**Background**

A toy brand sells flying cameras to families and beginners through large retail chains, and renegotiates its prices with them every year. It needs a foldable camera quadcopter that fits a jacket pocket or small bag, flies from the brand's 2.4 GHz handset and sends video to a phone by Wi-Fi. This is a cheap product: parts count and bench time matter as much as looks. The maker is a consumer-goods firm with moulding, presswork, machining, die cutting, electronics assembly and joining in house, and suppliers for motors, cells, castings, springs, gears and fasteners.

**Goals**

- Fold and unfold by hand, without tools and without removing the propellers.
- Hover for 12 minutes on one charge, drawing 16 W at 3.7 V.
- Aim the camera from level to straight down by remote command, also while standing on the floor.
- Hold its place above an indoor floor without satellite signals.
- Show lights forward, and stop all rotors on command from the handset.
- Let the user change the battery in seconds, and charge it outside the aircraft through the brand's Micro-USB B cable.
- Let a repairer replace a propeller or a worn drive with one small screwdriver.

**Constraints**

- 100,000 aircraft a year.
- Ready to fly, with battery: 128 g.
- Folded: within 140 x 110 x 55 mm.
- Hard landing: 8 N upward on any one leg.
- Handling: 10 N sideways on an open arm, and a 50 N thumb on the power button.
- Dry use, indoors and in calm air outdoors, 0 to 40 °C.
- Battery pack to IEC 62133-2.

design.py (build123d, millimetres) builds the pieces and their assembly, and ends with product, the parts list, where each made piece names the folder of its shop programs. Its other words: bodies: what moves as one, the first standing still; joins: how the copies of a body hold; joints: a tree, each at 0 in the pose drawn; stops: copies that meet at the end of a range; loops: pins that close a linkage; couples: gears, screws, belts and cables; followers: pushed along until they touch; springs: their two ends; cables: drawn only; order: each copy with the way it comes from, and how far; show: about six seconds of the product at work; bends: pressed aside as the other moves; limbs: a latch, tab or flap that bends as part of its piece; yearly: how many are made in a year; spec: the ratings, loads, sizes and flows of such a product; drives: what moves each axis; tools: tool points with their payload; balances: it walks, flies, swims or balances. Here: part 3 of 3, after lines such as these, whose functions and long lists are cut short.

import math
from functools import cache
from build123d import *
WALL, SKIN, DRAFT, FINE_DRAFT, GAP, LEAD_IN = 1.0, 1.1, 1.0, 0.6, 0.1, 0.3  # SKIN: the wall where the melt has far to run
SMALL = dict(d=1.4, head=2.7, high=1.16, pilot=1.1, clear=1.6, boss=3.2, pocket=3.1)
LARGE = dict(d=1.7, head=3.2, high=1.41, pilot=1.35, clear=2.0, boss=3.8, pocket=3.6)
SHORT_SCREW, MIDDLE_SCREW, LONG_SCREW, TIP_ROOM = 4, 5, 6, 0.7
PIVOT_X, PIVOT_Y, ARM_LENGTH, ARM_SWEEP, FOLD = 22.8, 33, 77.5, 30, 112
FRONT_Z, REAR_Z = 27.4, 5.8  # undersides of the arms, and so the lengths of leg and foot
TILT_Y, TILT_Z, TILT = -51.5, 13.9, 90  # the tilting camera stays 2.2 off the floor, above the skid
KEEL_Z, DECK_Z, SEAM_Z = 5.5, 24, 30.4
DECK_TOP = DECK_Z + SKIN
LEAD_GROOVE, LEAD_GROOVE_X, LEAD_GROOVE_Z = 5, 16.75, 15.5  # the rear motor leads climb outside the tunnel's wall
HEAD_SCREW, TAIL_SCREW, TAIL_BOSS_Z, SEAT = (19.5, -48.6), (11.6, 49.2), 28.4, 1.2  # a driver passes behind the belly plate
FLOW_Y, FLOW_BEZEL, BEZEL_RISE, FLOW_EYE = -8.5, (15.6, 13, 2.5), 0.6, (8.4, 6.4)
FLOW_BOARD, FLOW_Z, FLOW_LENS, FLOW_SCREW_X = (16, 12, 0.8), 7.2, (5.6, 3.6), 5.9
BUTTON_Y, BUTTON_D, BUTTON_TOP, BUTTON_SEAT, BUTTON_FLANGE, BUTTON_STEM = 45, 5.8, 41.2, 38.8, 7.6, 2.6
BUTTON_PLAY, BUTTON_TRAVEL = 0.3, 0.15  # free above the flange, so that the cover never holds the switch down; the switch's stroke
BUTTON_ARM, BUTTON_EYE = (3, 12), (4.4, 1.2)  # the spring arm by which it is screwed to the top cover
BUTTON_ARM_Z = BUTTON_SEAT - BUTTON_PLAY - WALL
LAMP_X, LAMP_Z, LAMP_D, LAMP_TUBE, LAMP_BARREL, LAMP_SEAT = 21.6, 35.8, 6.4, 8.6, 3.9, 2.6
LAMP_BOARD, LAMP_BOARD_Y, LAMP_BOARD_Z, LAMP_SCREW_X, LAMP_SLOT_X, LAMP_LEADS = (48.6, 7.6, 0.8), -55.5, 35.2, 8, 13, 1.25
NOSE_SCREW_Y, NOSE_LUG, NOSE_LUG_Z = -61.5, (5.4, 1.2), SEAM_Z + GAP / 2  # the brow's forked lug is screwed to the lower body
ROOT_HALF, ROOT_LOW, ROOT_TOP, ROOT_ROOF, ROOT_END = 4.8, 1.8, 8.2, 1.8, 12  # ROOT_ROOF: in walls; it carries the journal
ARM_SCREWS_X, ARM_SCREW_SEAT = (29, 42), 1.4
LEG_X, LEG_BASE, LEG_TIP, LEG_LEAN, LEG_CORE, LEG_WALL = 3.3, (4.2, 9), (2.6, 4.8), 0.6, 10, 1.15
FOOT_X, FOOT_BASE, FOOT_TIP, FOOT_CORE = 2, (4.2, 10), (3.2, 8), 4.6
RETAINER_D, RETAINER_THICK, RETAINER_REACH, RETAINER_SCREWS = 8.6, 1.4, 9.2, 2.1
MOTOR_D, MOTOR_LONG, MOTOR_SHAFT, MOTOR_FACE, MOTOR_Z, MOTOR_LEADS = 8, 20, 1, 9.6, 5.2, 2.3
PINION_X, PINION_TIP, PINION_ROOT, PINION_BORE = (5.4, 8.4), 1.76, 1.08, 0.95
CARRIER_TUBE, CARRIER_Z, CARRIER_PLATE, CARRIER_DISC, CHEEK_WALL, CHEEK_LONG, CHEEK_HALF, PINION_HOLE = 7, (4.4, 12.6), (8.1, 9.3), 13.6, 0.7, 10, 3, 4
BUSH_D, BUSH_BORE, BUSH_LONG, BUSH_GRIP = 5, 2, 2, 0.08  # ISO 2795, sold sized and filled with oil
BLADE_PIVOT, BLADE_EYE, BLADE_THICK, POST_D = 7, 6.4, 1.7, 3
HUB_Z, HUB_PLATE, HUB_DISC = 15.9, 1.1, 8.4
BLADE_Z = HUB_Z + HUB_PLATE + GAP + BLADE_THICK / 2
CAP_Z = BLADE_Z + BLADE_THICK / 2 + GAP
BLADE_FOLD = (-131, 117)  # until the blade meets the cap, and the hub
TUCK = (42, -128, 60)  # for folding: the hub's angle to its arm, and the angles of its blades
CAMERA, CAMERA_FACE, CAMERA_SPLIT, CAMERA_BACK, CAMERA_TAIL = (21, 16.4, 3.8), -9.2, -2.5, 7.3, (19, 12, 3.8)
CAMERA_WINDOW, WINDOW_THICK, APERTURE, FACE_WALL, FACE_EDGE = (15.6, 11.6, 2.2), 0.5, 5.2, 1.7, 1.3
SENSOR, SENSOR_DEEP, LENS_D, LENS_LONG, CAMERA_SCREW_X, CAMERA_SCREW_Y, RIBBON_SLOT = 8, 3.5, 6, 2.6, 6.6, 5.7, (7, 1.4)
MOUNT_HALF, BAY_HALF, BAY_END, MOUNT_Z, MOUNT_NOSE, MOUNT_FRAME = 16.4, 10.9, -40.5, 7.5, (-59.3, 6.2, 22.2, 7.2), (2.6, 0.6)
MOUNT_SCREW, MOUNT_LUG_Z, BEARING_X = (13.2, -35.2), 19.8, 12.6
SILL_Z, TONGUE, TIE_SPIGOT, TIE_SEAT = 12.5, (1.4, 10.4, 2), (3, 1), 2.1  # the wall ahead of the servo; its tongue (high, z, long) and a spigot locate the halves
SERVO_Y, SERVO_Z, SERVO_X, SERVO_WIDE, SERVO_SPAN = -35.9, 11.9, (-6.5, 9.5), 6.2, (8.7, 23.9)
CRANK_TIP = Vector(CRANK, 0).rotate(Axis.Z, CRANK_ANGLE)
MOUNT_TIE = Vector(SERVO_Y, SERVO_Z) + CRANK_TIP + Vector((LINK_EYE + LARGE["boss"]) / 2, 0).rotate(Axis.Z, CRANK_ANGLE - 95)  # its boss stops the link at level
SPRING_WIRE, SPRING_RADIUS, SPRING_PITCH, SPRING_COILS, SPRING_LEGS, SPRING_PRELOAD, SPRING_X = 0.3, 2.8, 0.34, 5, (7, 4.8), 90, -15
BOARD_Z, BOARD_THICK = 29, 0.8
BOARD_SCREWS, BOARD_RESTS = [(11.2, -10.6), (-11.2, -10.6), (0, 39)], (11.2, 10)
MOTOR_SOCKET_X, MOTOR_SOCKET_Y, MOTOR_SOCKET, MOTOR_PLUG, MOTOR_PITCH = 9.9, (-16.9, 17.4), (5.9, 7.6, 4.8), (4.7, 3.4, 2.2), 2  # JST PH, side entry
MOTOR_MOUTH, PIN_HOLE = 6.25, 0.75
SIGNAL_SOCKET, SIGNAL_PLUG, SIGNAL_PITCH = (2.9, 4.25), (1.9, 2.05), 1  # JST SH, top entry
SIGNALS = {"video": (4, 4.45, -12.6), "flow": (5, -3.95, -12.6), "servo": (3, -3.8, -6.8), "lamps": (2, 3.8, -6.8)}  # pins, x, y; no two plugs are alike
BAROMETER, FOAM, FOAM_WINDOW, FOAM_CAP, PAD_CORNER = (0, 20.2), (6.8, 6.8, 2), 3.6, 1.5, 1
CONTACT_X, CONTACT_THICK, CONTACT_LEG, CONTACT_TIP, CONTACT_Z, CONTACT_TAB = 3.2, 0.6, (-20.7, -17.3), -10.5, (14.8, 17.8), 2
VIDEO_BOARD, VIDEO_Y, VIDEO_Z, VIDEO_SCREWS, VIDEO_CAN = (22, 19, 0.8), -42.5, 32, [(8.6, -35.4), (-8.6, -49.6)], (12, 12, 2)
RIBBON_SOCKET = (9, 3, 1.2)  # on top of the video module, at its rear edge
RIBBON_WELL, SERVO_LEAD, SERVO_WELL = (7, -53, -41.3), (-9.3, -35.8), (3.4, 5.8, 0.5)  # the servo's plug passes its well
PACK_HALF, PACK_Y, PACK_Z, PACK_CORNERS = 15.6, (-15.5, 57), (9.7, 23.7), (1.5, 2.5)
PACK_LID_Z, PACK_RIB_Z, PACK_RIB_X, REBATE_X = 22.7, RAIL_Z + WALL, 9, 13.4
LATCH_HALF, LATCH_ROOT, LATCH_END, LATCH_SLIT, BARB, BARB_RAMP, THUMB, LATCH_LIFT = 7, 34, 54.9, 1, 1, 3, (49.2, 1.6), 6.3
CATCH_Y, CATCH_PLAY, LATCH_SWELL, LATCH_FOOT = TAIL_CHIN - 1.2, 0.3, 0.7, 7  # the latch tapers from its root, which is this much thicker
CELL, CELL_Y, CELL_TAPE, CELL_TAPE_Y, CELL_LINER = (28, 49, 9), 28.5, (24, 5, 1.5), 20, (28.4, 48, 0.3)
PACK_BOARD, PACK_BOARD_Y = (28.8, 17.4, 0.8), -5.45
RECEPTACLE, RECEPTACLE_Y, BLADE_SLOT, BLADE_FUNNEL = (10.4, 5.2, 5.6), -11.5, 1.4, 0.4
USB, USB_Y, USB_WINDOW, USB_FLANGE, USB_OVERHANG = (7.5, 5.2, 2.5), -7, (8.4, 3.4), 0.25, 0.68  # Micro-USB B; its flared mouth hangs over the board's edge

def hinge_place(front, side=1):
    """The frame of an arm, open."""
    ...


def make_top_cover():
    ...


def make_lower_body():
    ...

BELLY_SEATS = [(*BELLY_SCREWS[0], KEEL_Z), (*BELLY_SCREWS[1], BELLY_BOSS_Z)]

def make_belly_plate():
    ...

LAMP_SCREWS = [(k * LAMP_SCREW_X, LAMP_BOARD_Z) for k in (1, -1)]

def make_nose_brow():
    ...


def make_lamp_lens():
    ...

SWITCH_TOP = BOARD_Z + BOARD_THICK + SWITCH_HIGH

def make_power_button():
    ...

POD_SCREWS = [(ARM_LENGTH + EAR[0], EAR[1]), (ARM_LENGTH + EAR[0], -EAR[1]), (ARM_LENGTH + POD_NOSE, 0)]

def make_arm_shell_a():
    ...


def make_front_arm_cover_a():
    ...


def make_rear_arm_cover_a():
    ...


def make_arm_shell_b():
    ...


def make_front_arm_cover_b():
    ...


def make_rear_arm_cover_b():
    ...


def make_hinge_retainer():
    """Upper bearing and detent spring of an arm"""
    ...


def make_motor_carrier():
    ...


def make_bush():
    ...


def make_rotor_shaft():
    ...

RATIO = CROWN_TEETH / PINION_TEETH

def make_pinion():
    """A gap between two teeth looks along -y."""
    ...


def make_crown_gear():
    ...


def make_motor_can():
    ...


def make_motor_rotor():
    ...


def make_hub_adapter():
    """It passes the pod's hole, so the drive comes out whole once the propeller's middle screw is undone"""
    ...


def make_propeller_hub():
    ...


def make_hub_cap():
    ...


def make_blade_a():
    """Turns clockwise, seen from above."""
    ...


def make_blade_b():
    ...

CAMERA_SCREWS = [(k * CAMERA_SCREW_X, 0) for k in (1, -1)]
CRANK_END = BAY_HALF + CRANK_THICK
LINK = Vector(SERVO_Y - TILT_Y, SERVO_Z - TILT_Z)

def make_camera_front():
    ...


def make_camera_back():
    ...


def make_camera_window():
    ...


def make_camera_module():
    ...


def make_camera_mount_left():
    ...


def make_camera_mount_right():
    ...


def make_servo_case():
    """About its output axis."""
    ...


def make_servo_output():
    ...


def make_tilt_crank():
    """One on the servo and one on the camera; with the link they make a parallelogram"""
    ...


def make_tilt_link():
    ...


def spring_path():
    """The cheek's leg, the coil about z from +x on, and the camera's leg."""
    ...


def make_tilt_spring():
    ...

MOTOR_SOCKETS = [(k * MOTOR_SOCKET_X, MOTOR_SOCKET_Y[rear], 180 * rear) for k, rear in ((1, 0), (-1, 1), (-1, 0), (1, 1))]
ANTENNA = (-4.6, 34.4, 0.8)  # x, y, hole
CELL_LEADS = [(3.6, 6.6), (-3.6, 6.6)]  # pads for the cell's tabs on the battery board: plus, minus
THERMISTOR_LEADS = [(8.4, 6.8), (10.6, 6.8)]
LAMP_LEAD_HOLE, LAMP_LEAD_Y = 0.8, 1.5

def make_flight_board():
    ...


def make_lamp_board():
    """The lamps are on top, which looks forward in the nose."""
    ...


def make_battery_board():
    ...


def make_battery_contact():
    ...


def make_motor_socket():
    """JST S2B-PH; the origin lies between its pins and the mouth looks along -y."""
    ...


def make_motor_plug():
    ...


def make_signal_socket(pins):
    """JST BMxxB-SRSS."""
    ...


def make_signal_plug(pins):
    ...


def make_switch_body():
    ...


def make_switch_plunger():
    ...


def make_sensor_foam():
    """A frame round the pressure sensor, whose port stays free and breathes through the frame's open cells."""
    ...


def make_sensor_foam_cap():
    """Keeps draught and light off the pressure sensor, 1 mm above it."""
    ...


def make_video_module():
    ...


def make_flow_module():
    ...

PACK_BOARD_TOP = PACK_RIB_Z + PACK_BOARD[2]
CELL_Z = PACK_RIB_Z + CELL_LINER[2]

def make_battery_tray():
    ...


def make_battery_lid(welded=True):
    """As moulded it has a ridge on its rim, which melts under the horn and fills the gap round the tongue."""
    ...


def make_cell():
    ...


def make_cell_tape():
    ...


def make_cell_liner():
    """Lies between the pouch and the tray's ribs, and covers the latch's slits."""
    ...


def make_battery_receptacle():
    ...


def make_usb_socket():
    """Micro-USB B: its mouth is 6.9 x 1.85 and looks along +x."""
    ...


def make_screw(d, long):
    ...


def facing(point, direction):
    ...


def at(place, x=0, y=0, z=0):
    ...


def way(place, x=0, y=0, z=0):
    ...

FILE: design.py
UP, DOWN, AFT, AHEAD, LEFT, RIGHT = (0, 0, 1), (0, 0, -1), (0, 1, 0), (0, -1, 0), (1, 0, 0), (-1, 0, 0)
SIDEWAYS = Location(Plane.YZ)
# Name, front or rear, side, hand (A is 1), and the heading of the propeller
ARMS = [("front left", True, 1, 1, -5), ("rear right", False, -1, 1, -10), ("front right", True, -1, -1, 175), ("rear left", False, 1, -1, 170)]
HINGES = [hinge_place(front, side) for _, front, side, _, _ in ARMS]
PODS = [hinge * Pos(ARM_LENGTH, 0, 0) for hinge in HINGES]
MOTORS = [pod * Pos(-MOTOR_FACE, 0, MOTOR_Z) * SIDEWAYS for pod in PODS]
HUBS = [Pos(pod.position) * Rot(0, 0, arm[4]) for pod, arm in zip(PODS, ARMS)]
BLADES = [hub * Rot(0, 0, turn) * Pos(BLADE_PIVOT, 0, BLADE_Z) for hub in HUBS for turn in (0, 180)]
RETAINERS = [hinge * Rot(0, 0, arm[3] * (ARM_SWEEP - 90)) * Pos(0, 0, ROOT_TOP + GAP / 2) for hinge, arm in zip(HINGES, ARMS)]
ARM_SCREW_PLACES = [(x, y, 0) for x, y in POD_SCREWS] + [(x, 0, ARM_SCREW_SEAT) for x in ARM_SCREWS_X]
CAMERA_PLACE, SERVO_PLACE = Pos(0, TILT_Y, TILT_Z), Pos(0, SERVO_Y, SERVO_Z)
CRANK_PINS = [at(place, CRANK_END + GAP, CRANK_TIP.X, CRANK_TIP.Y) for place in (CAMERA_PLACE, SERVO_PLACE)]
BOARD_TOP = BOARD_Z + BOARD_THICK
MOTOR_PLUGS = [Pos(x, y, BOARD_TOP) * Rot(0, 0, turn) for x, y, turn in MOTOR_SOCKETS]
SIGNAL_PLUGS = {name: Pos(x, y, BOARD_TOP) for name, (_, x, y) in SIGNALS.items()}
LAMP_BACK = LAMP_BOARD_Y + LAMP_BOARD[2]
SPRING_PLACE = CAMERA_PLACE * Pos(SPRING_X, 0, 0) * SIDEWAYS * Rot(0, 0, 90)

if __name__ == "__main__":
    short, middle = make_screw(SMALL["d"], SHORT_SCREW), make_screw(SMALL["d"], MIDDLE_SCREW)
    board_screw, long_screw = make_screw(LARGE["d"], MIDDLE_SCREW), make_screw(LARGE["d"], LONG_SCREW)
    shell_b, blade_b = make_arm_shell_b(), make_blade_b()
    assembly = Compound(children=[
        Location() * make_lower_body(),  # Lower body-1
        Location() * make_top_cover(),  # Top cover-1
        Location() * make_belly_plate(),  # Belly plate-1
        Location() * make_nose_brow(),  # Nose brow-1
        *[Pos(k * LAMP_X, LAMP_BOARD_Y, LAMP_Z) * Location(Plane.XZ) * make_lamp_lens() for k in (1, -1)],  # Lamp lens
        Pos(0, LAMP_BACK, LAMP_BOARD_Z) * Location(Plane.XZ) * make_lamp_board(),  # Lamp board-1
        Pos(0, BUTTON_Y, 0) * make_power_button(),  # Power button-1
        *[hinge * make_arm_shell_a() for hinge in HINGES[:2]],  # Arm shell A
        *[hinge * shell_b for hinge in HINGES[2:]],  # Arm shell B
        HINGES[0] * make_front_arm_cover_a(),  # Front arm cover A-1
        HINGES[1] * make_rear_arm_cover_a(),  # Rear arm cover A-1
        HINGES[2] * make_front_arm_cover_b(),  # Front arm cover B-1
        HINGES[3] * make_rear_arm_cover_b(),  # Rear arm cover B-1
        *[place * make_hinge_retainer() for place in RETAINERS],  # Hinge retainer
        *[pod * make_motor_carrier() for pod in PODS],  # Motor carrier
        *[pod * Pos(0, 0, z) * make_bush() for pod in PODS for z in (CARRIER_Z[0], CARRIER_Z[1] - BUSH_LONG)],  # Bush
        *[place * make_motor_can() for place in MOTORS[:2]],  # Motor can
        *[place * make_motor_rotor() for place in MOTORS[:2]],  # Motor rotor
        *[place * make_motor_can() for place in MOTORS[2:]],  # Motor can B
        *[place * make_motor_rotor() for place in MOTORS[2:]],  # Motor rotor B
        *[place * Pos(0, 0, MOTOR_FACE - PINION_X[1]) * make_pinion() for place in MOTORS],  # Pinion
        *[pod * make_crown_gear() for pod in PODS],  # Crown gear
        *[pod * make_rotor_shaft() for pod in PODS],  # Rotor shaft
        *[hub * make_hub_adapter() for hub in HUBS],  # Hub adapter
        *[hub * make_propeller_hub() for hub in HUBS],  # Propeller hub
        *[hub * Pos(0, 0, CAP_Z) * make_hub_cap() for hub in HUBS],  # Hub cap
        *[place * make_blade_a() for place in BLADES[:4]],  # Blade A
        *[place * blade_b for place in BLADES[4:]],  # Blade B
        Location() * make_camera_mount_left(),  # Camera mount left-1
        Location() * make_camera_mount_right(),  # Camera mount right-1
        CAMERA_PLACE * make_camera_front(),  # Camera front-1
        CAMERA_PLACE * make_camera_back(),  # Camera back-1
        CAMERA_PLACE * Location(Plane.XZ.offset(-CAMERA_FACE - WINDOW_THICK - GAP)) * make_camera_window(),  # Camera window-1
        CAMERA_PLACE * make_camera_module(),  # Camera module-1
        SERVO_PLACE * make_servo_case(),  # Servo case-1
        SERVO_PLACE * make_servo_output(),  # Servo output-1
        *[place * Pos(BAY_HALF, 0, 0) * SIDEWAYS * make_tilt_crank() for place in (CAMERA_PLACE, SERVO_PLACE)],  # Tilt crank
        Pos(CRANK_PINS[0]) * SIDEWAYS * Rot(0, 0, math.degrees(math.atan2(LINK.Y, LINK.X))) * make_tilt_link(),  # Tilt link-1
        SPRING_PLACE * make_tilt_spring(),  # Tilt spring-1
        Pos(0, 0, BOARD_Z) * make_flight_board(),  # Flight board-1
        *[Pos(k * CONTACT_X - CONTACT_THICK / 2, 0, 0) * SIDEWAYS * make_battery_contact() for k in (1, -1)],  # Battery contact
        *[place * make_motor_socket() for place in MOTOR_PLUGS],  # Motor socket
        *[place * make_motor_plug() for place in MOTOR_PLUGS],  # Motor plug
        SIGNAL_PLUGS["video"] * make_signal_socket(SIGNALS["video"][0]),  # Module socket-1
        SIGNAL_PLUGS["video"] * make_signal_plug(SIGNALS["video"][0]),  # Module plug-1
        SIGNAL_PLUGS["flow"] * make_signal_socket(SIGNALS["flow"][0]),  # Flow socket-1
        SIGNAL_PLUGS["flow"] * make_signal_plug(SIGNALS["flow"][0]),  # Flow plug-1
        SIGNAL_PLUGS["servo"] * make_signal_socket(SIGNALS["servo"][0]),  # Servo socket-1
        SIGNAL_PLUGS["servo"] * make_signal_plug(SIGNALS["servo"][0]),  # Servo plug-1
        SIGNAL_PLUGS["lamps"] * make_signal_socket(SIGNALS["lamps"][0]),  # Lamp socket-1
        SIGNAL_PLUGS["lamps"] * make_signal_plug(SIGNALS["lamps"][0]),  # Lamp plug-1
        Pos(0, BUTTON_Y, BOARD_TOP) * make_switch_body(),  # Switch body-1
        Pos(0, BUTTON_Y, BOARD_TOP) * make_switch_plunger(),  # Switch plunger-1
        Pos(*BAROMETER, BOARD_TOP) * make_sensor_foam(),  # Sensor foam-1
        Pos(*BAROMETER, BOARD_TOP + FOAM[2]) * make_sensor_foam_cap(),  # Sensor foam cap-1
        Pos(0, VIDEO_Y, VIDEO_Z) * make_video_module(),  # Video module-1
        Pos(0, FLOW_Y, FLOW_Z) * make_flow_module(),  # Flow module-1
        Location() * make_battery_tray(),  # Battery tray-1
        Location() * make_battery_lid(),  # Battery lid-1
        Pos(0, CELL_Y, PACK_RIB_Z) * make_cell_liner(),  # Cell liner-1
        Pos(0, CELL_Y, CELL_Z) * make_cell(),  # Cell-1
        *[Pos(0, CELL_Y + k * CELL_TAPE_Y, CELL_Z + CELL[2]) * make_cell_tape() for k in (1, -1)],  # Cell tape
        Pos(0, PACK_BOARD_Y, PACK_RIB_Z) * make_battery_board(),  # Battery board-1
        Pos(0, RECEPTACLE_Y, PACK_BOARD_TOP) * make_battery_receptacle(),  # Battery receptacle-1
        Pos(PACK_BOARD[0] / 2, USB_Y, PACK_BOARD_TOP) * make_usb_socket(),  # Charging socket-1
        *[place * Pos(0, 0, CAP_Z + HUB_PLATE - BLADE_Z) * short for place in BLADES],  # Short screw
        *[facing((k * x, y, z - WALL), DOWN) * short for x, y, z in BELLY_SEATS for k in (1, -1)],  # Short screw
        *[Pos(k * FLOW_SCREW_X, FLOW_Y, FLOW_Z + FLOW_BOARD[2]) * short for k in (1, -1)],  # Short screw
        *[Pos(x, y, VIDEO_Z + VIDEO_BOARD[2]) * short for x, y in VIDEO_SCREWS],  # Short screw
        *[hub * Pos(0, 0, CAP_Z + HUB_PLATE) * short for hub in HUBS],  # Short screw
        Pos(0, NOSE_SCREW_Y, NOSE_LUG_Z + SKIN) * short,  # Short screw
        facing((0, BUTTON_Y - BUTTON_ARM[1], BUTTON_ARM_Z - BUTTON_EYE[1]), DOWN) * short,  # Short screw
        *[hinge * facing(place, DOWN) * middle for hinge in HINGES for place in ARM_SCREW_PLACES],  # Middle screw
        *[facing((x, LAMP_BACK, z), AFT) * middle for x, z in LAMP_SCREWS],  # Middle screw
        *[CAMERA_PLACE * facing((x, CAMERA_SCREW_Y, z), AFT) * middle for x, z in CAMERA_SCREWS],  # Middle screw
        *[Pos(k * MOUNT_SCREW[0], MOUNT_SCREW[1], DECK_TOP) * middle for k in (1, -1)],  # Middle screw
        facing((-TIE_SEAT, MOUNT_TIE.X, MOUNT_TIE.Y), RIGHT) * middle,  # Middle screw
        *[Pos(x, y, BOARD_TOP) * board_screw for x, y in BOARD_SCREWS],  # Board screw
        *[place * Pos(RETAINER_REACH, k * RETAINER_SCREWS, RETAINER_THICK) * long_screw for place in RETAINERS for k in (1, -1)],  # Long screw

        *[facing((k * x, y, z - SEAT), DOWN) * long_screw for (x, y), z in ((HEAD_SCREW, SEAM_Z), (TAIL_SCREW, TAIL_BOSS_Z)) for k in (1, -1)],  # Long screw
    ])


# The product: what moves, what holds, and the order of assembly

def copies(piece, first, count=1):
    return [f"{piece}-{n}" for n in range(first, first + count)]


def put(names, source=None, travel=30):
    step = {"put": [names] if isinstance(names, str) else names}
    return {**step, "from": source, "travel": travel} if source else step


def made(name, material, finish, **words):
    return {name: {"folder": name.lower().replace(" ", "_"), "material": material, "finish": finish, **words}}


def bought(name, what, material, finish, grams):
    return {name: {"bought": what, "material": material, "finish": finish, "grams": grams}}


bodies, joints, joins, stops, couples, bends, drives, arm_steps, propeller_steps = {"body": []}, [], [], [], [], [], [], [], []
tucked = {}  # rotor and blade angles with which the blades lie along their arms
for i, (name, front, side, hand, heading) in enumerate(ARMS):
    n, letter = i + 1, "AB"[hand < 0]
    shell, cover = f"Arm shell {letter}-{i % 2 + 1}", f"{'Front' if front else 'Rear'} arm cover {letter}-1"
    carrier, pinion, gear, shaft, adapter, hub, cap, retainer = (f"{piece}-{n}" for piece in (
        "Motor carrier", "Pinion", "Crown gear", "Rotor shaft", "Hub adapter", "Propeller hub", "Hub cap", "Hinge retainer",
    ))
    can, rotor = (f"{piece}{' B' * (hand < 0)}-{i % 2 + 1}" for piece in ("Motor can", "Motor rotor"))
    bushes, blades = copies("Bush", 2 * i + 1, 2), copies(f"Blade {letter}", 2 * (i % 2) + 1, 2)
    arm_screws, hub_screws, middle_screw = copies("Middle screw", 5 * i + 1, 5), copies("Short screw", 2 * i + 1, 2), f"Short screw-{17 + i}"
    outward, inward = way(HINGES[i], 1), way(HINGES[i], -1)
    arm, propeller, motor = f"{name} arm", f"{name} rotor", f"{name} motor"
    bodies |= {arm: [shell, cover, carrier, can, *bushes, *arm_screws], propeller: [shaft, gear, adapter, hub, cap, *hub_screws, middle_screw], motor: [rotor, pinion]}
    joins += [[bush, carrier, "press"] for bush in bushes] + [[can, carrier, "press"], [pinion, rotor, "press"], [gear, shaft, "press"], [adapter, shaft, "press"]]
    joints += [
        {
            "name": f"{name} fold", "type": "hinge", "on": "body", "moves": arm, "at": at(HINGES[i], z=MOTOR_Z), "axis": (0, 0, hand),
            "range": [0, FOLD], "holds_by": [retainer, shell], "after": tucked, "lifted": True,
        },
        {"name": propeller, "type": "hinge", "on": arm, "moves": propeller, "at": at(PODS[i], z=CARRIER_PLATE[0]), "axis": (0, 0, -hand)},
        {"name": motor, "type": "hinge", "on": arm, "moves": motor, "at": at(MOTORS[i]), "axis": outward},
    ]
    for k, blade in enumerate(blades):
        bodies[f"{name} blade {k + 1}"] = [blade]
        # A blade swings freely at rest; the load that holds it straight is its own spin
        joints.append({
            "name": f"{name} blade {k + 1}", "type": "hinge", "on": propeller, "moves": f"{name} blade {k + 1}",
            "at": at(BLADES[2 * i + k]), "axis": (0, 0, hand), "range": BLADE_FOLD, "holds_by": "load",
        })
        stops += [{"joint": f"{name} blade {k + 1}", "at": angle, "between": [blade, other]} for angle, other in zip(BLADE_FOLD, (cap, hub))]
    arm_heading = math.degrees(math.atan2(outward[1], outward[0]))
    turn = (-hand * (arm_heading - heading) + TUCK[0]) % 360
    tucked |= {propeller: turn % 180, f"{name} blade {1 + int(turn >= 180)}": TUCK[1], f"{name} blade {2 - int(turn >= 180)}": TUCK[2]}
    stops += [{"joint": f"{name} fold", "at": angle, "between": [shell, "Lower body-1"]} for angle in (0, FOLD)]
    couples.append({"follows": motor, "drive": propeller, "ratio": hand * RATIO, "between": [pinion, gear]})
    bends.append([retainer, shell])
    # 0.6 mN m/A x 5 x 0.85, less 0.13 A idle: 3.5 mN m at 1.5 A, 4.7 at 2 A. Hover takes 2.8 at 7,000 rpm; 3.7 V gives 8,500 rpm and 50 g of lift
    drives.append({"joint": propeller, "by": [can, rotor], "rated": 0.0035, "peak": 0.0047, "speed": 8500 * 6, "brake": False})
    arm_steps += [
        {"group": f"{name} shaft", "steps": [put(shaft), put(gear, UP, 18)]},
        {"group": f"{name} motor", "steps": [put([can, rotor]), put(pinion, outward, 6)]},
        {"group": f"{name} drive", "steps": [
            put(carrier), put(bushes[0], DOWN, 6), put(bushes[1], UP, 6), put(f"@{name} shaft", DOWN, 20),
            put(adapter, UP, 10), put(f"@{name} motor", inward, 18),
        ]},
        {"group": arm, "steps": [put(shell), put(f"@{name} drive", DOWN, 20), put(cover, DOWN, 10), put(arm_screws, DOWN, 10)]},
        put(f"@{arm}", UP, 40), put(retainer, UP, 25), put(copies("Long screw", 2 * i + 1, 2), UP, 25),
    ]
    propeller_steps += [
        {"group": f"{name} propeller", "steps": [put(hub), put(blades, UP, 10), put(cap, UP, 10), put(hub_screws, UP, 10)]},
        put(f"@{name} propeller", UP, 10), put(middle_screw, UP, 10),
    ]
REAR_FOLDS, FRONT_FOLDS = ([f"{name} fold" for name, is_front, *_ in ARMS if is_front == front] for front in (False, True))
for joint in joints:
    if joint["name"] in FRONT_FOLDS:  # the front legs pass only when the rear arms are in
        joint["after"] = {**tucked, **dict.fromkeys(REAR_FOLDS, FOLD)}

CAMERA_SCREW_COPIES = copies("Middle screw", 23, 2)
TAPES = copies("Cell tape", 1, 2)
PACK = ["Battery tray-1", "Battery lid-1", "Cell-1", "Cell liner-1", *TAPES, "Battery board-1", "Battery receptacle-1", "Charging socket-1"]
SOCKETS = [*copies("Motor socket", 1, 4), "Module socket-1", "Flow socket-1", "Servo socket-1", "Lamp socket-1"]
PLUGS = [name.replace("socket", "plug") for name in SOCKETS]
CONTACTS = copies("Battery contact", 1, 2)
bodies |= {
    "camera": ["Camera front-1", "Camera back-1", "Camera window-1", "Camera module-1", "Tilt crank-1", *CAMERA_SCREW_COPIES],
    "servo crank": ["Servo output-1", "Tilt crank-2"], "link": ["Tilt link-1"],
    "plunger": ["Switch plunger-1"], "battery": PACK,
}
joints += [
    {"name": "camera tilt", "type": "hinge", "on": "body", "moves": "camera", "at": at(CAMERA_PLACE), "axis": LEFT, "range": [0, TILT]},
    {"name": "tilt servo", "type": "hinge", "on": "body", "moves": "servo crank", "at": at(SERVO_PLACE, BAY_HALF), "axis": LEFT},
    {"name": "tilt link", "type": "hinge", "on": "camera", "moves": "link", "at": CRANK_PINS[0], "axis": LEFT},
    {"name": "power switch", "type": "slide", "on": "body", "moves": "plunger", "at": (0, BUTTON_Y, SWITCH_TOP), "axis": DOWN, "range": [0, BUTTON_TRAVEL]},
    {
        "name": "battery", "type": "slide", "on": "body", "moves": "battery", "at": (0, 0, sum(PACK_Z) / 2), "axis": AFT,
        "range": [0, PACK_Y[1] - PACK_Y[0]], "comes_out": True, "after": {"battery latch": LATCH_LIFT},
        "holds_by": ["Battery tray-1", "Belly plate-1"],
    },
]
stops += [
    {"joint": "camera tilt", "at": 0, "between": ["Tilt link-1", "Camera mount left-1"]},
    {"joint": "camera tilt", "at": TILT, "between": ["Tilt link-1", "Camera mount left-1"]},
    {"joint": "power switch", "at": BUTTON_TRAVEL, "between": ["Switch plunger-1", "Switch body-1"]},
    {"joint": "battery", "at": 0, "between": ["Battery tray-1", "Lower body-1"]},
]
drives.append({"joint": "camera tilt", "by": ["Servo case-1", "Servo output-1"], "rated": 0.008, "peak": 0.015, "speed": 60, "brake": False})
joins += [[name, "Flight board-1", "solder"] for name in (*SOCKETS, *CONTACTS, "Switch body-1")] + [[plug, socket, "press"] for plug, socket in zip(PLUGS, SOCKETS)]
joins += [
    ["Tilt crank-1", "Camera back-1", "press"], ["Tilt crank-2", "Servo output-1", "press"],
    ["Camera window-1", "Camera front-1", "glue"], ["Camera module-1", "Camera front-1", "glue"], ["Sensor foam-1", "Flight board-1", "glue"],
    ["Sensor foam cap-1", "Sensor foam-1", "glue"], ["Cell liner-1", "Cell-1", "glue"],
    ["Battery receptacle-1", "Battery board-1", "solder"], ["Charging socket-1", "Battery board-1", "solder"],
    *[[tape, other, "glue"] for tape in TAPES for other in ("Cell-1", "Battery lid-1")], ["Battery lid-1", "Battery tray-1", "weld"],
]
order = [
    put("Lower body-1"),
    {"group": "camera", "steps": [
        put("Camera front-1"), put("Camera window-1", AHEAD, 5), put("Camera module-1", AFT, 20), put("Camera back-1", AFT, 15),
        put(CAMERA_SCREW_COPIES, AFT, 10), put("Tilt crank-1", LEFT, 8),
    ]},
    {"group": "servo", "steps": [put(["Servo case-1", "Servo output-1"]), put("Tilt crank-2", LEFT, 8)]},
    # The camera goes in looking up, and winds the spring as it is turned level for the link
    {"group": "camera mount", "steps": [
        put("Camera mount right-1"), put("Tilt spring-1", LEFT, 20), put("@camera", LEFT, 20), put("@servo", LEFT, 20),
        put("Tilt link-1", LEFT, 8), put("Camera mount left-1", LEFT, 20), put("Middle screw-27", RIGHT, 25),
    ]},
    put("@camera mount", DOWN, 30), put(copies("Middle screw", 25, 2), UP, 20),
    *arm_steps,
    # The flow module's plug goes through the well first, while that is open at both ends
    {"group": "belly", "steps": [put("Belly plate-1"), put("Flow module-1", UP, 12), put(copies("Short screw", 13, 2), UP, 10)]},
    put("@belly", DOWN, 15), put(copies("Short screw", 9, 4), DOWN, 10),
    {"group": "flight board", "steps": [
        put("Flight board-1"), put(["Switch body-1", "Switch plunger-1"], UP, 8), put(SOCKETS, UP, 8), put(CONTACTS, DOWN, 8),
        put("Sensor foam-1", UP, 8), put("Sensor foam cap-1", UP, 8),
    ]},
    put("@flight board", UP, 25), put(copies("Board screw", 1, 3), UP, 15),
    put("Video module-1", UP, 15), put(copies("Short screw", 15, 2), UP, 15),
    {"group": "nose", "steps": [
        put("Nose brow-1"), put(copies("Lamp lens", 1, 2), AFT, 10), put("Lamp board-1", AFT, 10),
        put(copies("Middle screw", 21, 2), AFT, 10),
    ]},
    put("@nose", UP, 15), put("Short screw-21", UP, 15),
    # A motor's leads go through journal and retainer with bare crimps, which then click into their plug
    put(PLUGS[0:4:2], AHEAD, 6), put(PLUGS[1:4:2], AFT, 6), put(PLUGS[4:], UP, 8),
    {"group": "top", "steps": [put("Top cover-1"), put("Power button-1", DOWN, 15), put("Short screw-22", DOWN, 15)]},
    put("@top", UP, 35), put(copies("Long screw", 9, 4), DOWN, 35),
    *propeller_steps,
    {"group": "battery board", "steps": [put("Battery board-1"), put(["Battery receptacle-1", "Charging socket-1"], UP, 8)]},
    {"group": "battery", "steps": [
        put("Battery tray-1"), put("@battery board", UP, 15), put("Cell liner-1", UP, 15), put("Cell-1", UP, 15), put(TAPES, UP, 8),
        put("Battery lid-1", UP, 15),
    ]},
    put("@battery", AFT, 75),
]


def wire(d, colour, *points):
    return {"d": d, "finish": f"{colour} plastic", "through": [list(point) for point in points]}


def motor_lead(i, k):
    name, front, side, _, _ = ARMS[i]
    arm, hinge = f"{name} arm", HINGES[i]
    inward, (x, y, z) = way(hinge, -1), at(hinge)
    inside = [
        (ARM_LENGTH - MOTOR_FACE - MOTOR_LONG, MOTOR_LEADS, MOTOR_Z), (ARM_SCREWS_X[1], 2.5, MOTOR_Z), (ARM_SCREWS_X[0], 2.5, MOTOR_Z),
        (ROOT_END, 0.5, 4.4), (3.1, 0.5, 4.4),
    ]
    points = [(arm, at(hinge, along, k * across, high), inward) for along, across, high in inside] + [(arm, at(hinge, 0, k * 0.5, 7.5), UP)]
    y, apex, inboard = y + side * k * 0.5, z + ROOT_TOP + 3.1, (-side, 0, 0)
    points.append(("body", (x - side * 3, y, apex), inboard))
    if not front:
        climb = side * (LEAD_GROOVE_X + 0.55)
        points += [("body", (climb, y, apex + 3), UP), ("body", (climb, y, BOARD_Z - 1), UP), ("body", (climb - side * 4, y, BOARD_TOP + 2.4), inboard)]
    mouth = at(MOTOR_PLUGS[i], -k * MOTOR_PITCH / 2, -MOTOR_MOUTH - MOTOR_PLUG[2], MOTOR_SOCKET[2] / 2)
    colours = ("white", "black") if ARMS[i][3] > 0 else ("red", "blue")  # plus, minus
    return wire(0.9, colours[k < 0], *points, ("body", mouth, way(MOTOR_PLUGS[i], 0, 1)))


def harness(name, *points):
    """One wire for each pin of a signal plug; each point is (place, direction, step from wire to wire)."""
    pins = SIGNALS[name][0]
    start = (at(SIGNAL_PLUGS[name], z=SIGNAL_SOCKET[1] + SIGNAL_PLUG[1]), UP, (SIGNAL_PITCH, 0, 0))
    wires = []
    for pin, colour in enumerate(("red", "black", "white", "green", "yellow")[:pins]):
        aside = pin - (pins - 1) / 2
        wires.append(wire(0.6, colour, *[("body", tuple(Vector(place) + Vector(step) * aside), direction) for place, direction, step in (start, *points)]))
    return wires


ACROSS, ALONG = (0.7, 0, 0), (0, -0.7, 0)
# Electrics
# VBAT: the cell, 3.7 V, 4.2 A in hover and 8.6 A at most, through the battery board's 15 A fuse and protection and the two brass blades.
#   Each motor hangs on VBAT and its own transistor Q1 to Q4, by two leads and a PH plug. There are no brakes or encoders.
#   Plus is pin 1 of every socket: the A arms carry counter-clockwise motors and the B arms clockwise ones, seen on the shaft's end.
#   The controller ramps the pulses and holds a motor to 3.7 V, at which it draws under 2 A. It reads each motor's 10 milliohm shunt during the pulse,
#   through an amplifier of gain 20: 0.4 V at 2 A and 1.4 V blocked at any throttle. It cuts all four after 0.2 s over 4 A. The battery's own cut-out opens at 15 to 22 A.
# VSW: VBAT behind the power switch's transistor, 0.6 A: video module, servo and lamps, each by its own SH plug.
# +3V3: the flight board's regulator, 60 mA: controller, motion and pressure sensors, receiver, shunt amplifiers, and the flow module by its SH plug of five pins.
# The camera hangs on the video module by its ribbon. The stop command comes by radio, and takes all four gates low.
cables = [
    *[motor_lead(i, k) for i in range(len(ARMS)) for k in (1, -1)],
    *harness("video", ((SIGNALS["video"][1], -15.6, 39), AHEAD, (1, 0, 0)), ((6, -33, 39), (0.2, -1, 0), (1, 0, 0)), ((8.6, -42, VIDEO_Z + VIDEO_BOARD[2]), DOWN, (1, 0, 0))),
    *harness(
        "lamps", ((2.5, -11.5, 41), (-0.3, -1, 0), ACROSS), ((0, -40, 40), AHEAD, ACROSS),
        ((0, LAMP_BACK, LAMP_BOARD_Z + LAMP_LEAD_Y), AHEAD, (2 * LAMP_LEADS, 0, 0)),
    ),
    *harness(
        "flow", ((-3.5, -16, 39), (0.2, -1, 0), ACROSS), ((-1.5, -28, 37), DOWN, ACROSS), ((-1, -25.5, 28), DOWN, ACROSS),
        ((0, -23.8, 14), (0, 0.2, -1), ACROSS),
        ((0, -18.5, FLOW_Z + 0.4), AFT, ACROSS), ((0, FLOW_Y - FLOW_BOARD[1] / 2, FLOW_Z + 0.4), AFT, (1, 0, 0)),
    ),
    *harness(
        "servo", ((-4.6, -11.5, 41), (-0.2, -1, 0), ACROSS), ((-5.5, -24, 38), (0, -1, -0.8), ACROSS),
        ((-6, -32, 29.5), (-0.4, -1, -0.5), (0.6, -0.3, 0)), ((*SERVO_LEAD, DECK_TOP), DOWN, ALONG), ((*SERVO_LEAD, 21), DOWN, ALONG),
        ((SERVO_X[0], SERVO_Y, 18), LEFT, ALONG),
    ),
    wire(
        0.3, "orange", ("camera", at(CAMERA_PLACE, 0, CAMERA_FACE + FACE_WALL + LENS_LONG + SENSOR_DEEP), AFT),
        ("camera", at(CAMERA_PLACE, 0, CAMERA_BACK), AFT), ("camera", at(CAMERA_PLACE, 0, CAMERA_BACK + 1.6, 1.8), UP),
        ("body", (0, -45, 26), UP), ("body", (0, -41, 29.5), AFT), ("body", (0, -33, 29.5), AFT), ("body", (0, -30.3, 31.5), UP),
        ("body", (0, VIDEO_Y + VIDEO_BOARD[1] / 2, VIDEO_Z + VIDEO_BOARD[2] + RIBBON_SOCKET[2] / 2), AHEAD),
    ),
    *[wire(
        0.3, "silver", ("battery", (x, CELL_Y - CELL[1] / 2, CELL_Z + CELL[2] / 2), AHEAD),
        ("battery", (x, PACK_BOARD_Y + y, PACK_BOARD_TOP), DOWN),
    ) for x, y in CELL_LEADS + THERMISTOR_LEADS],
    # The quarter-wave aerials of the receiver and the video module end free
    wire(0.6, "white", ("body", (*ANTENNA[:2], BOARD_TOP), UP), ("body", (ANTENNA[0], 29, 37), AHEAD), ("body", (ANTENNA[0], 8, 38), AHEAD)),
    wire(0.6, "grey", ("body", (-8.5, -44, VIDEO_Z + VIDEO_BOARD[2]), UP), ("body", (-3, -44, 41.3), LEFT), ("body", (13, -44, 40.5), LEFT)),
]

BLACK, GREY = "#26282c plastic", "#4a4d54 plastic"
MOTOR = "coreless DC motor 8 x 20, knurled 1 mm shaft, 3.7 V, 16000 rpm/V, 0.42 ohm, 2 A, 7 W"
MOTOR_A, MOTOR_B = f"{MOTOR}, CCW, white and black leads", f"{MOTOR}, CW, red and blue leads"
BUTTON_ROOT = BUTTON_ARM[1] - BUTTON_EYE[0] / 2 - 2 * GAP
BUTTON_SWING = math.degrees(BUTTON_TRAVEL / BUTTON_ROOT)
SERVO = "micro servo 2 g, 3.7 V, 0.015 N m"
SWITCH_NAME = "tact switch PTS810, 1.6 N, 50 mA"
ROTORS = [f"{name} rotor" for name, *_ in ARMS]
product = {
    "name": "Folding camera quadcopter",
    "yearly": 100000,
    "pieces": {
        **made("Lower body", "ABS", BLACK), **made("Top cover", "ABS", BLACK), **made("Belly plate", "ABS", BLACK), **made("Nose brow", "ABS", BLACK),
        **made("Lamp lens", "PC", "white plastic"), **made("Power button", "ABS", BLACK),
        **made("Arm shell A", "ABS", GREY), **made("Arm shell B", "ABS", GREY),
        **made("Front arm cover A", "ABS", GREY), **made("Front arm cover B", "ABS", GREY),
        **made("Rear arm cover A", "ABS", GREY), **made("Rear arm cover B", "ABS", GREY),
        **made("Hinge retainer", "acetal (POM)", "white plastic", flexible=True),
        **made("Motor carrier", "PA6", "black plastic"), **made("Hub adapter", "PA6", BLACK),
        **made("Pinion", "PA6", "#d8cf8a plastic"), **made("Crown gear", "acetal (POM)", "black plastic"),
        **made("Rotor shaft", "cold-heading steel C10C", "nickel"),
        **made("Propeller hub", "PA6", BLACK), **made("Hub cap", "PA6", BLACK), **made("Blade A", "PP", BLACK), **made("Blade B", "PP", BLACK),
        **made("Camera mount left", "ABS", BLACK), **made("Camera mount right", "ABS", BLACK),
        **made("Camera front", "ABS", "#8d9096 plastic"), **made("Camera back", "ABS", BLACK), **made("Camera window", "PC", "clear"),
        **made("Tilt crank", "acetal (POM)", "white plastic"), **made("Tilt link", "PA6", "white plastic"),
        **made("Tilt spring", "stainless spring steel 301", "stainless steel", flexible=True),
        **made("Flight board", "FR4", "blue plastic"), **made("Lamp board", "FR4", "white plastic"), **made("Battery board", "FR4", "green plastic"),
        **made("Battery contact", "brass C260", "nickel"), **made("Sensor foam", "foam", "black foam"), **made("Cell tape", "foam", "black foam"),
        **made("Sensor foam cap", "foam", "black foam"), **made("Cell liner", "PC V0", "black plastic"),
        **made("Battery tray", "ABS V0", BLACK), **made("Battery lid", "ABS V0", BLACK, set=True),
        **bought("Motor can", MOTOR_A, "steel", "nickel", 4.2),
        **bought("Motor rotor", MOTOR_A, "steel", "steel", 0.12),
        **bought("Motor can B", MOTOR_B, "steel", "nickel", 4.2),
        **bought("Motor rotor B", MOTOR_B, "steel", "steel", 0.12),
        **bought("Bush", "oil-filled sintered bronze bush 2 x 5 x 2, ISO 2795", "sintered bronze", "bronze", 0.22),
        **bought("Servo case", SERVO, "ABS", "black plastic", 1.8),
        **bought("Servo output", SERVO, "acetal (POM)", "white plastic", 0.1),
        **bought("Camera module", "camera module 1080p with lens and ribbon, 8 x 8, 0.2 W", "ABS", "black plastic", 0.5),
        **bought("Video module", "Wi-Fi video module 2.4 GHz, 3.7 V, 1 W", "FR4", "green plastic", 1.8),
        **bought("Flow module", "optical flow sensor module, 3.3 V, 0.1 W", "FR4", "black plastic", 0.7),
        **bought("Cell", "lithium polymer pouch cell 902849, 3.7 V, 1100 mAh, 25 C, with 10k thermistor", "aluminium", "aluminium", 23),
        **bought("Battery receptacle", "battery blade receptacle, 2 way, 10 A", "PA6", "black plastic", 0.5),
        **bought("Charging socket", "Micro-USB B socket, 5 V", "steel", "nickel", 0.2),
        **bought("Switch body", SWITCH_NAME, "PA6", "steel", 0.04),
        **bought("Switch plunger", SWITCH_NAME, "PA6", "black plastic", 0.01),
        **bought("Motor socket", "JST S2B-PH socket, 2 A", "PA6", "white plastic", 0.17),
        **bought("Motor plug", "JST PHR-2 plug, 2 A", "PA6", "white plastic", 0.12),
        **bought("Module socket", "JST BM04B-SRSS socket, 1 A", "PA6", "white plastic", 0.08),
        **bought("Module plug", "JST SHR-04V plug, 1 A", "PA6", "white plastic", 0.05),
        **bought("Flow socket", "JST BM05B-SRSS socket, 1 A", "PA6", "white plastic", 0.09),
        **bought("Flow plug", "JST SHR-05V plug, 1 A", "PA6", "white plastic", 0.06),
        **bought("Servo socket", "JST BM03B-SRSS socket, 1 A", "PA6", "white plastic", 0.07),
        **bought("Servo plug", "JST SHR-03V plug, 1 A", "PA6", "white plastic", 0.04),
        **bought("Lamp socket", "JST BM02B-SRSS socket, 1 A", "PA6", "white plastic", 0.06),
        **bought("Lamp plug", "JST SHR-02V plug, 1 A", "PA6", "white plastic", 0.03),
        "Short screw": {"bought": f"TAPPING {SMALL['d']}x{SHORT_SCREW}"}, "Middle screw": {"bought": f"TAPPING {SMALL['d']}x{MIDDLE_SCREW}"},
        "Board screw": {"bought": f"TAPPING {LARGE['d']}x{MIDDLE_SCREW}"}, "Long screw": {"bought": f"TAPPING {LARGE['d']}x{LONG_SCREW}"},
    },
    "bodies": bodies, "joins": joins, "joints": joints, "stops": stops, "couples": couples, "bends": bends, "drives": drives,
    "loops": [{"between": ["link", "servo crank"], "at": CRANK_PINS[1], "axis": LEFT}],
    "springs": [{"copy": "Tilt spring-1", "from": ["body", at(SPRING_PLACE, *(spring_path()[0] @ 0))], "to": ["camera", at(SPRING_PLACE, *(spring_path()[2] @ 1))]}],
    "followers": [{"joint": "power switch", "between": ["Switch plunger-1", "power button"], "toward": -1}],
    "limbs": [{
        "name": "power button", "of": "Power button-1",
        "box": [(-BUTTON_FLANGE, -BUTTON_ROOT, SWITCH_TOP - GAP), (BUTTON_FLANGE, BUTTON_FLANGE, BUTTON_TOP + GAP)],
        "at": (0, BUTTON_Y - BUTTON_ROOT, BUTTON_ARM_Z - WALL / 2), "axis": RIGHT, "range": [0, BUTTON_SWING],
    }, {
        "name": "battery latch", "of": "Battery tray-1",
        "box": [(-LATCH_HALF - 0.5, LATCH_ROOT, PACK_Z[0] - 2), (LATCH_HALF + 0.5, LATCH_END + 0.5, PACK_Z[0] + WALL + LATCH_SWELL + GAP)],
        "at": (0, LATCH_ROOT, PACK_Z[0] + WALL / 2), "axis": LEFT, "range": [0, LATCH_LIFT],
    }],
    "tools": [{"on": "Camera front-1", "at": at(CAMERA_PLACE, 0, CAMERA_FACE), "payload_kg": 0}],
    "cables": cables, "order": order, "balances": True,
    "show": [
        {"move": {"power button": BUTTON_SWING}, "seconds": 0.2},
        {"move": {"power button": 0}, "light": True, "seconds": 0.2},
        {"move": {**dict.fromkeys(ROTORS, 1080), "camera tilt": TILT}, "seconds": 1.5, "steady": True},
        {"move": {**dict.fromkeys(ROTORS, 2160), "camera tilt": 0}, "seconds": 1.5, "steady": True},
        {"move": {name: angle + 2160 * (name in ROTORS) for name, angle in tucked.items()}, "seconds": 0.6},
        {"move": dict.fromkeys(REAR_FOLDS, FOLD), "seconds": 0.8},
        {"move": dict.fromkeys(FRONT_FOLDS, FOLD), "seconds": 0.8},
        {"move": dict.fromkeys(FRONT_FOLDS, 0), "seconds": 0.5},
        {"move": dict.fromkeys(REAR_FOLDS, 0), "seconds": 0.5},
    ],
    "spec": {
        "grams": 128, "volts": 3.7, "watts": 16, "run_hours": 0.2,
        "loads": [  # a hard landing on one leg, a push on an arm against its stop, a thumb on the button
            {"on": "Front arm cover A-1", "newtons": 8, "way": UP, "at": at(PODS[0], LEG_X + LEG_LEAN, 0, -FRONT_Z)},
            {"on": "Rear arm cover A-1", "newtons": 8, "way": UP, "at": at(PODS[1], FOOT_X, 0, -REAR_Z)},
            {"joint": "front left fold", "newtons": 10}, {"joint": "rear right fold", "newtons": 10},
            {"on": "Power button-1", "newtons": 50, "way": DOWN},
        ],
    },
}
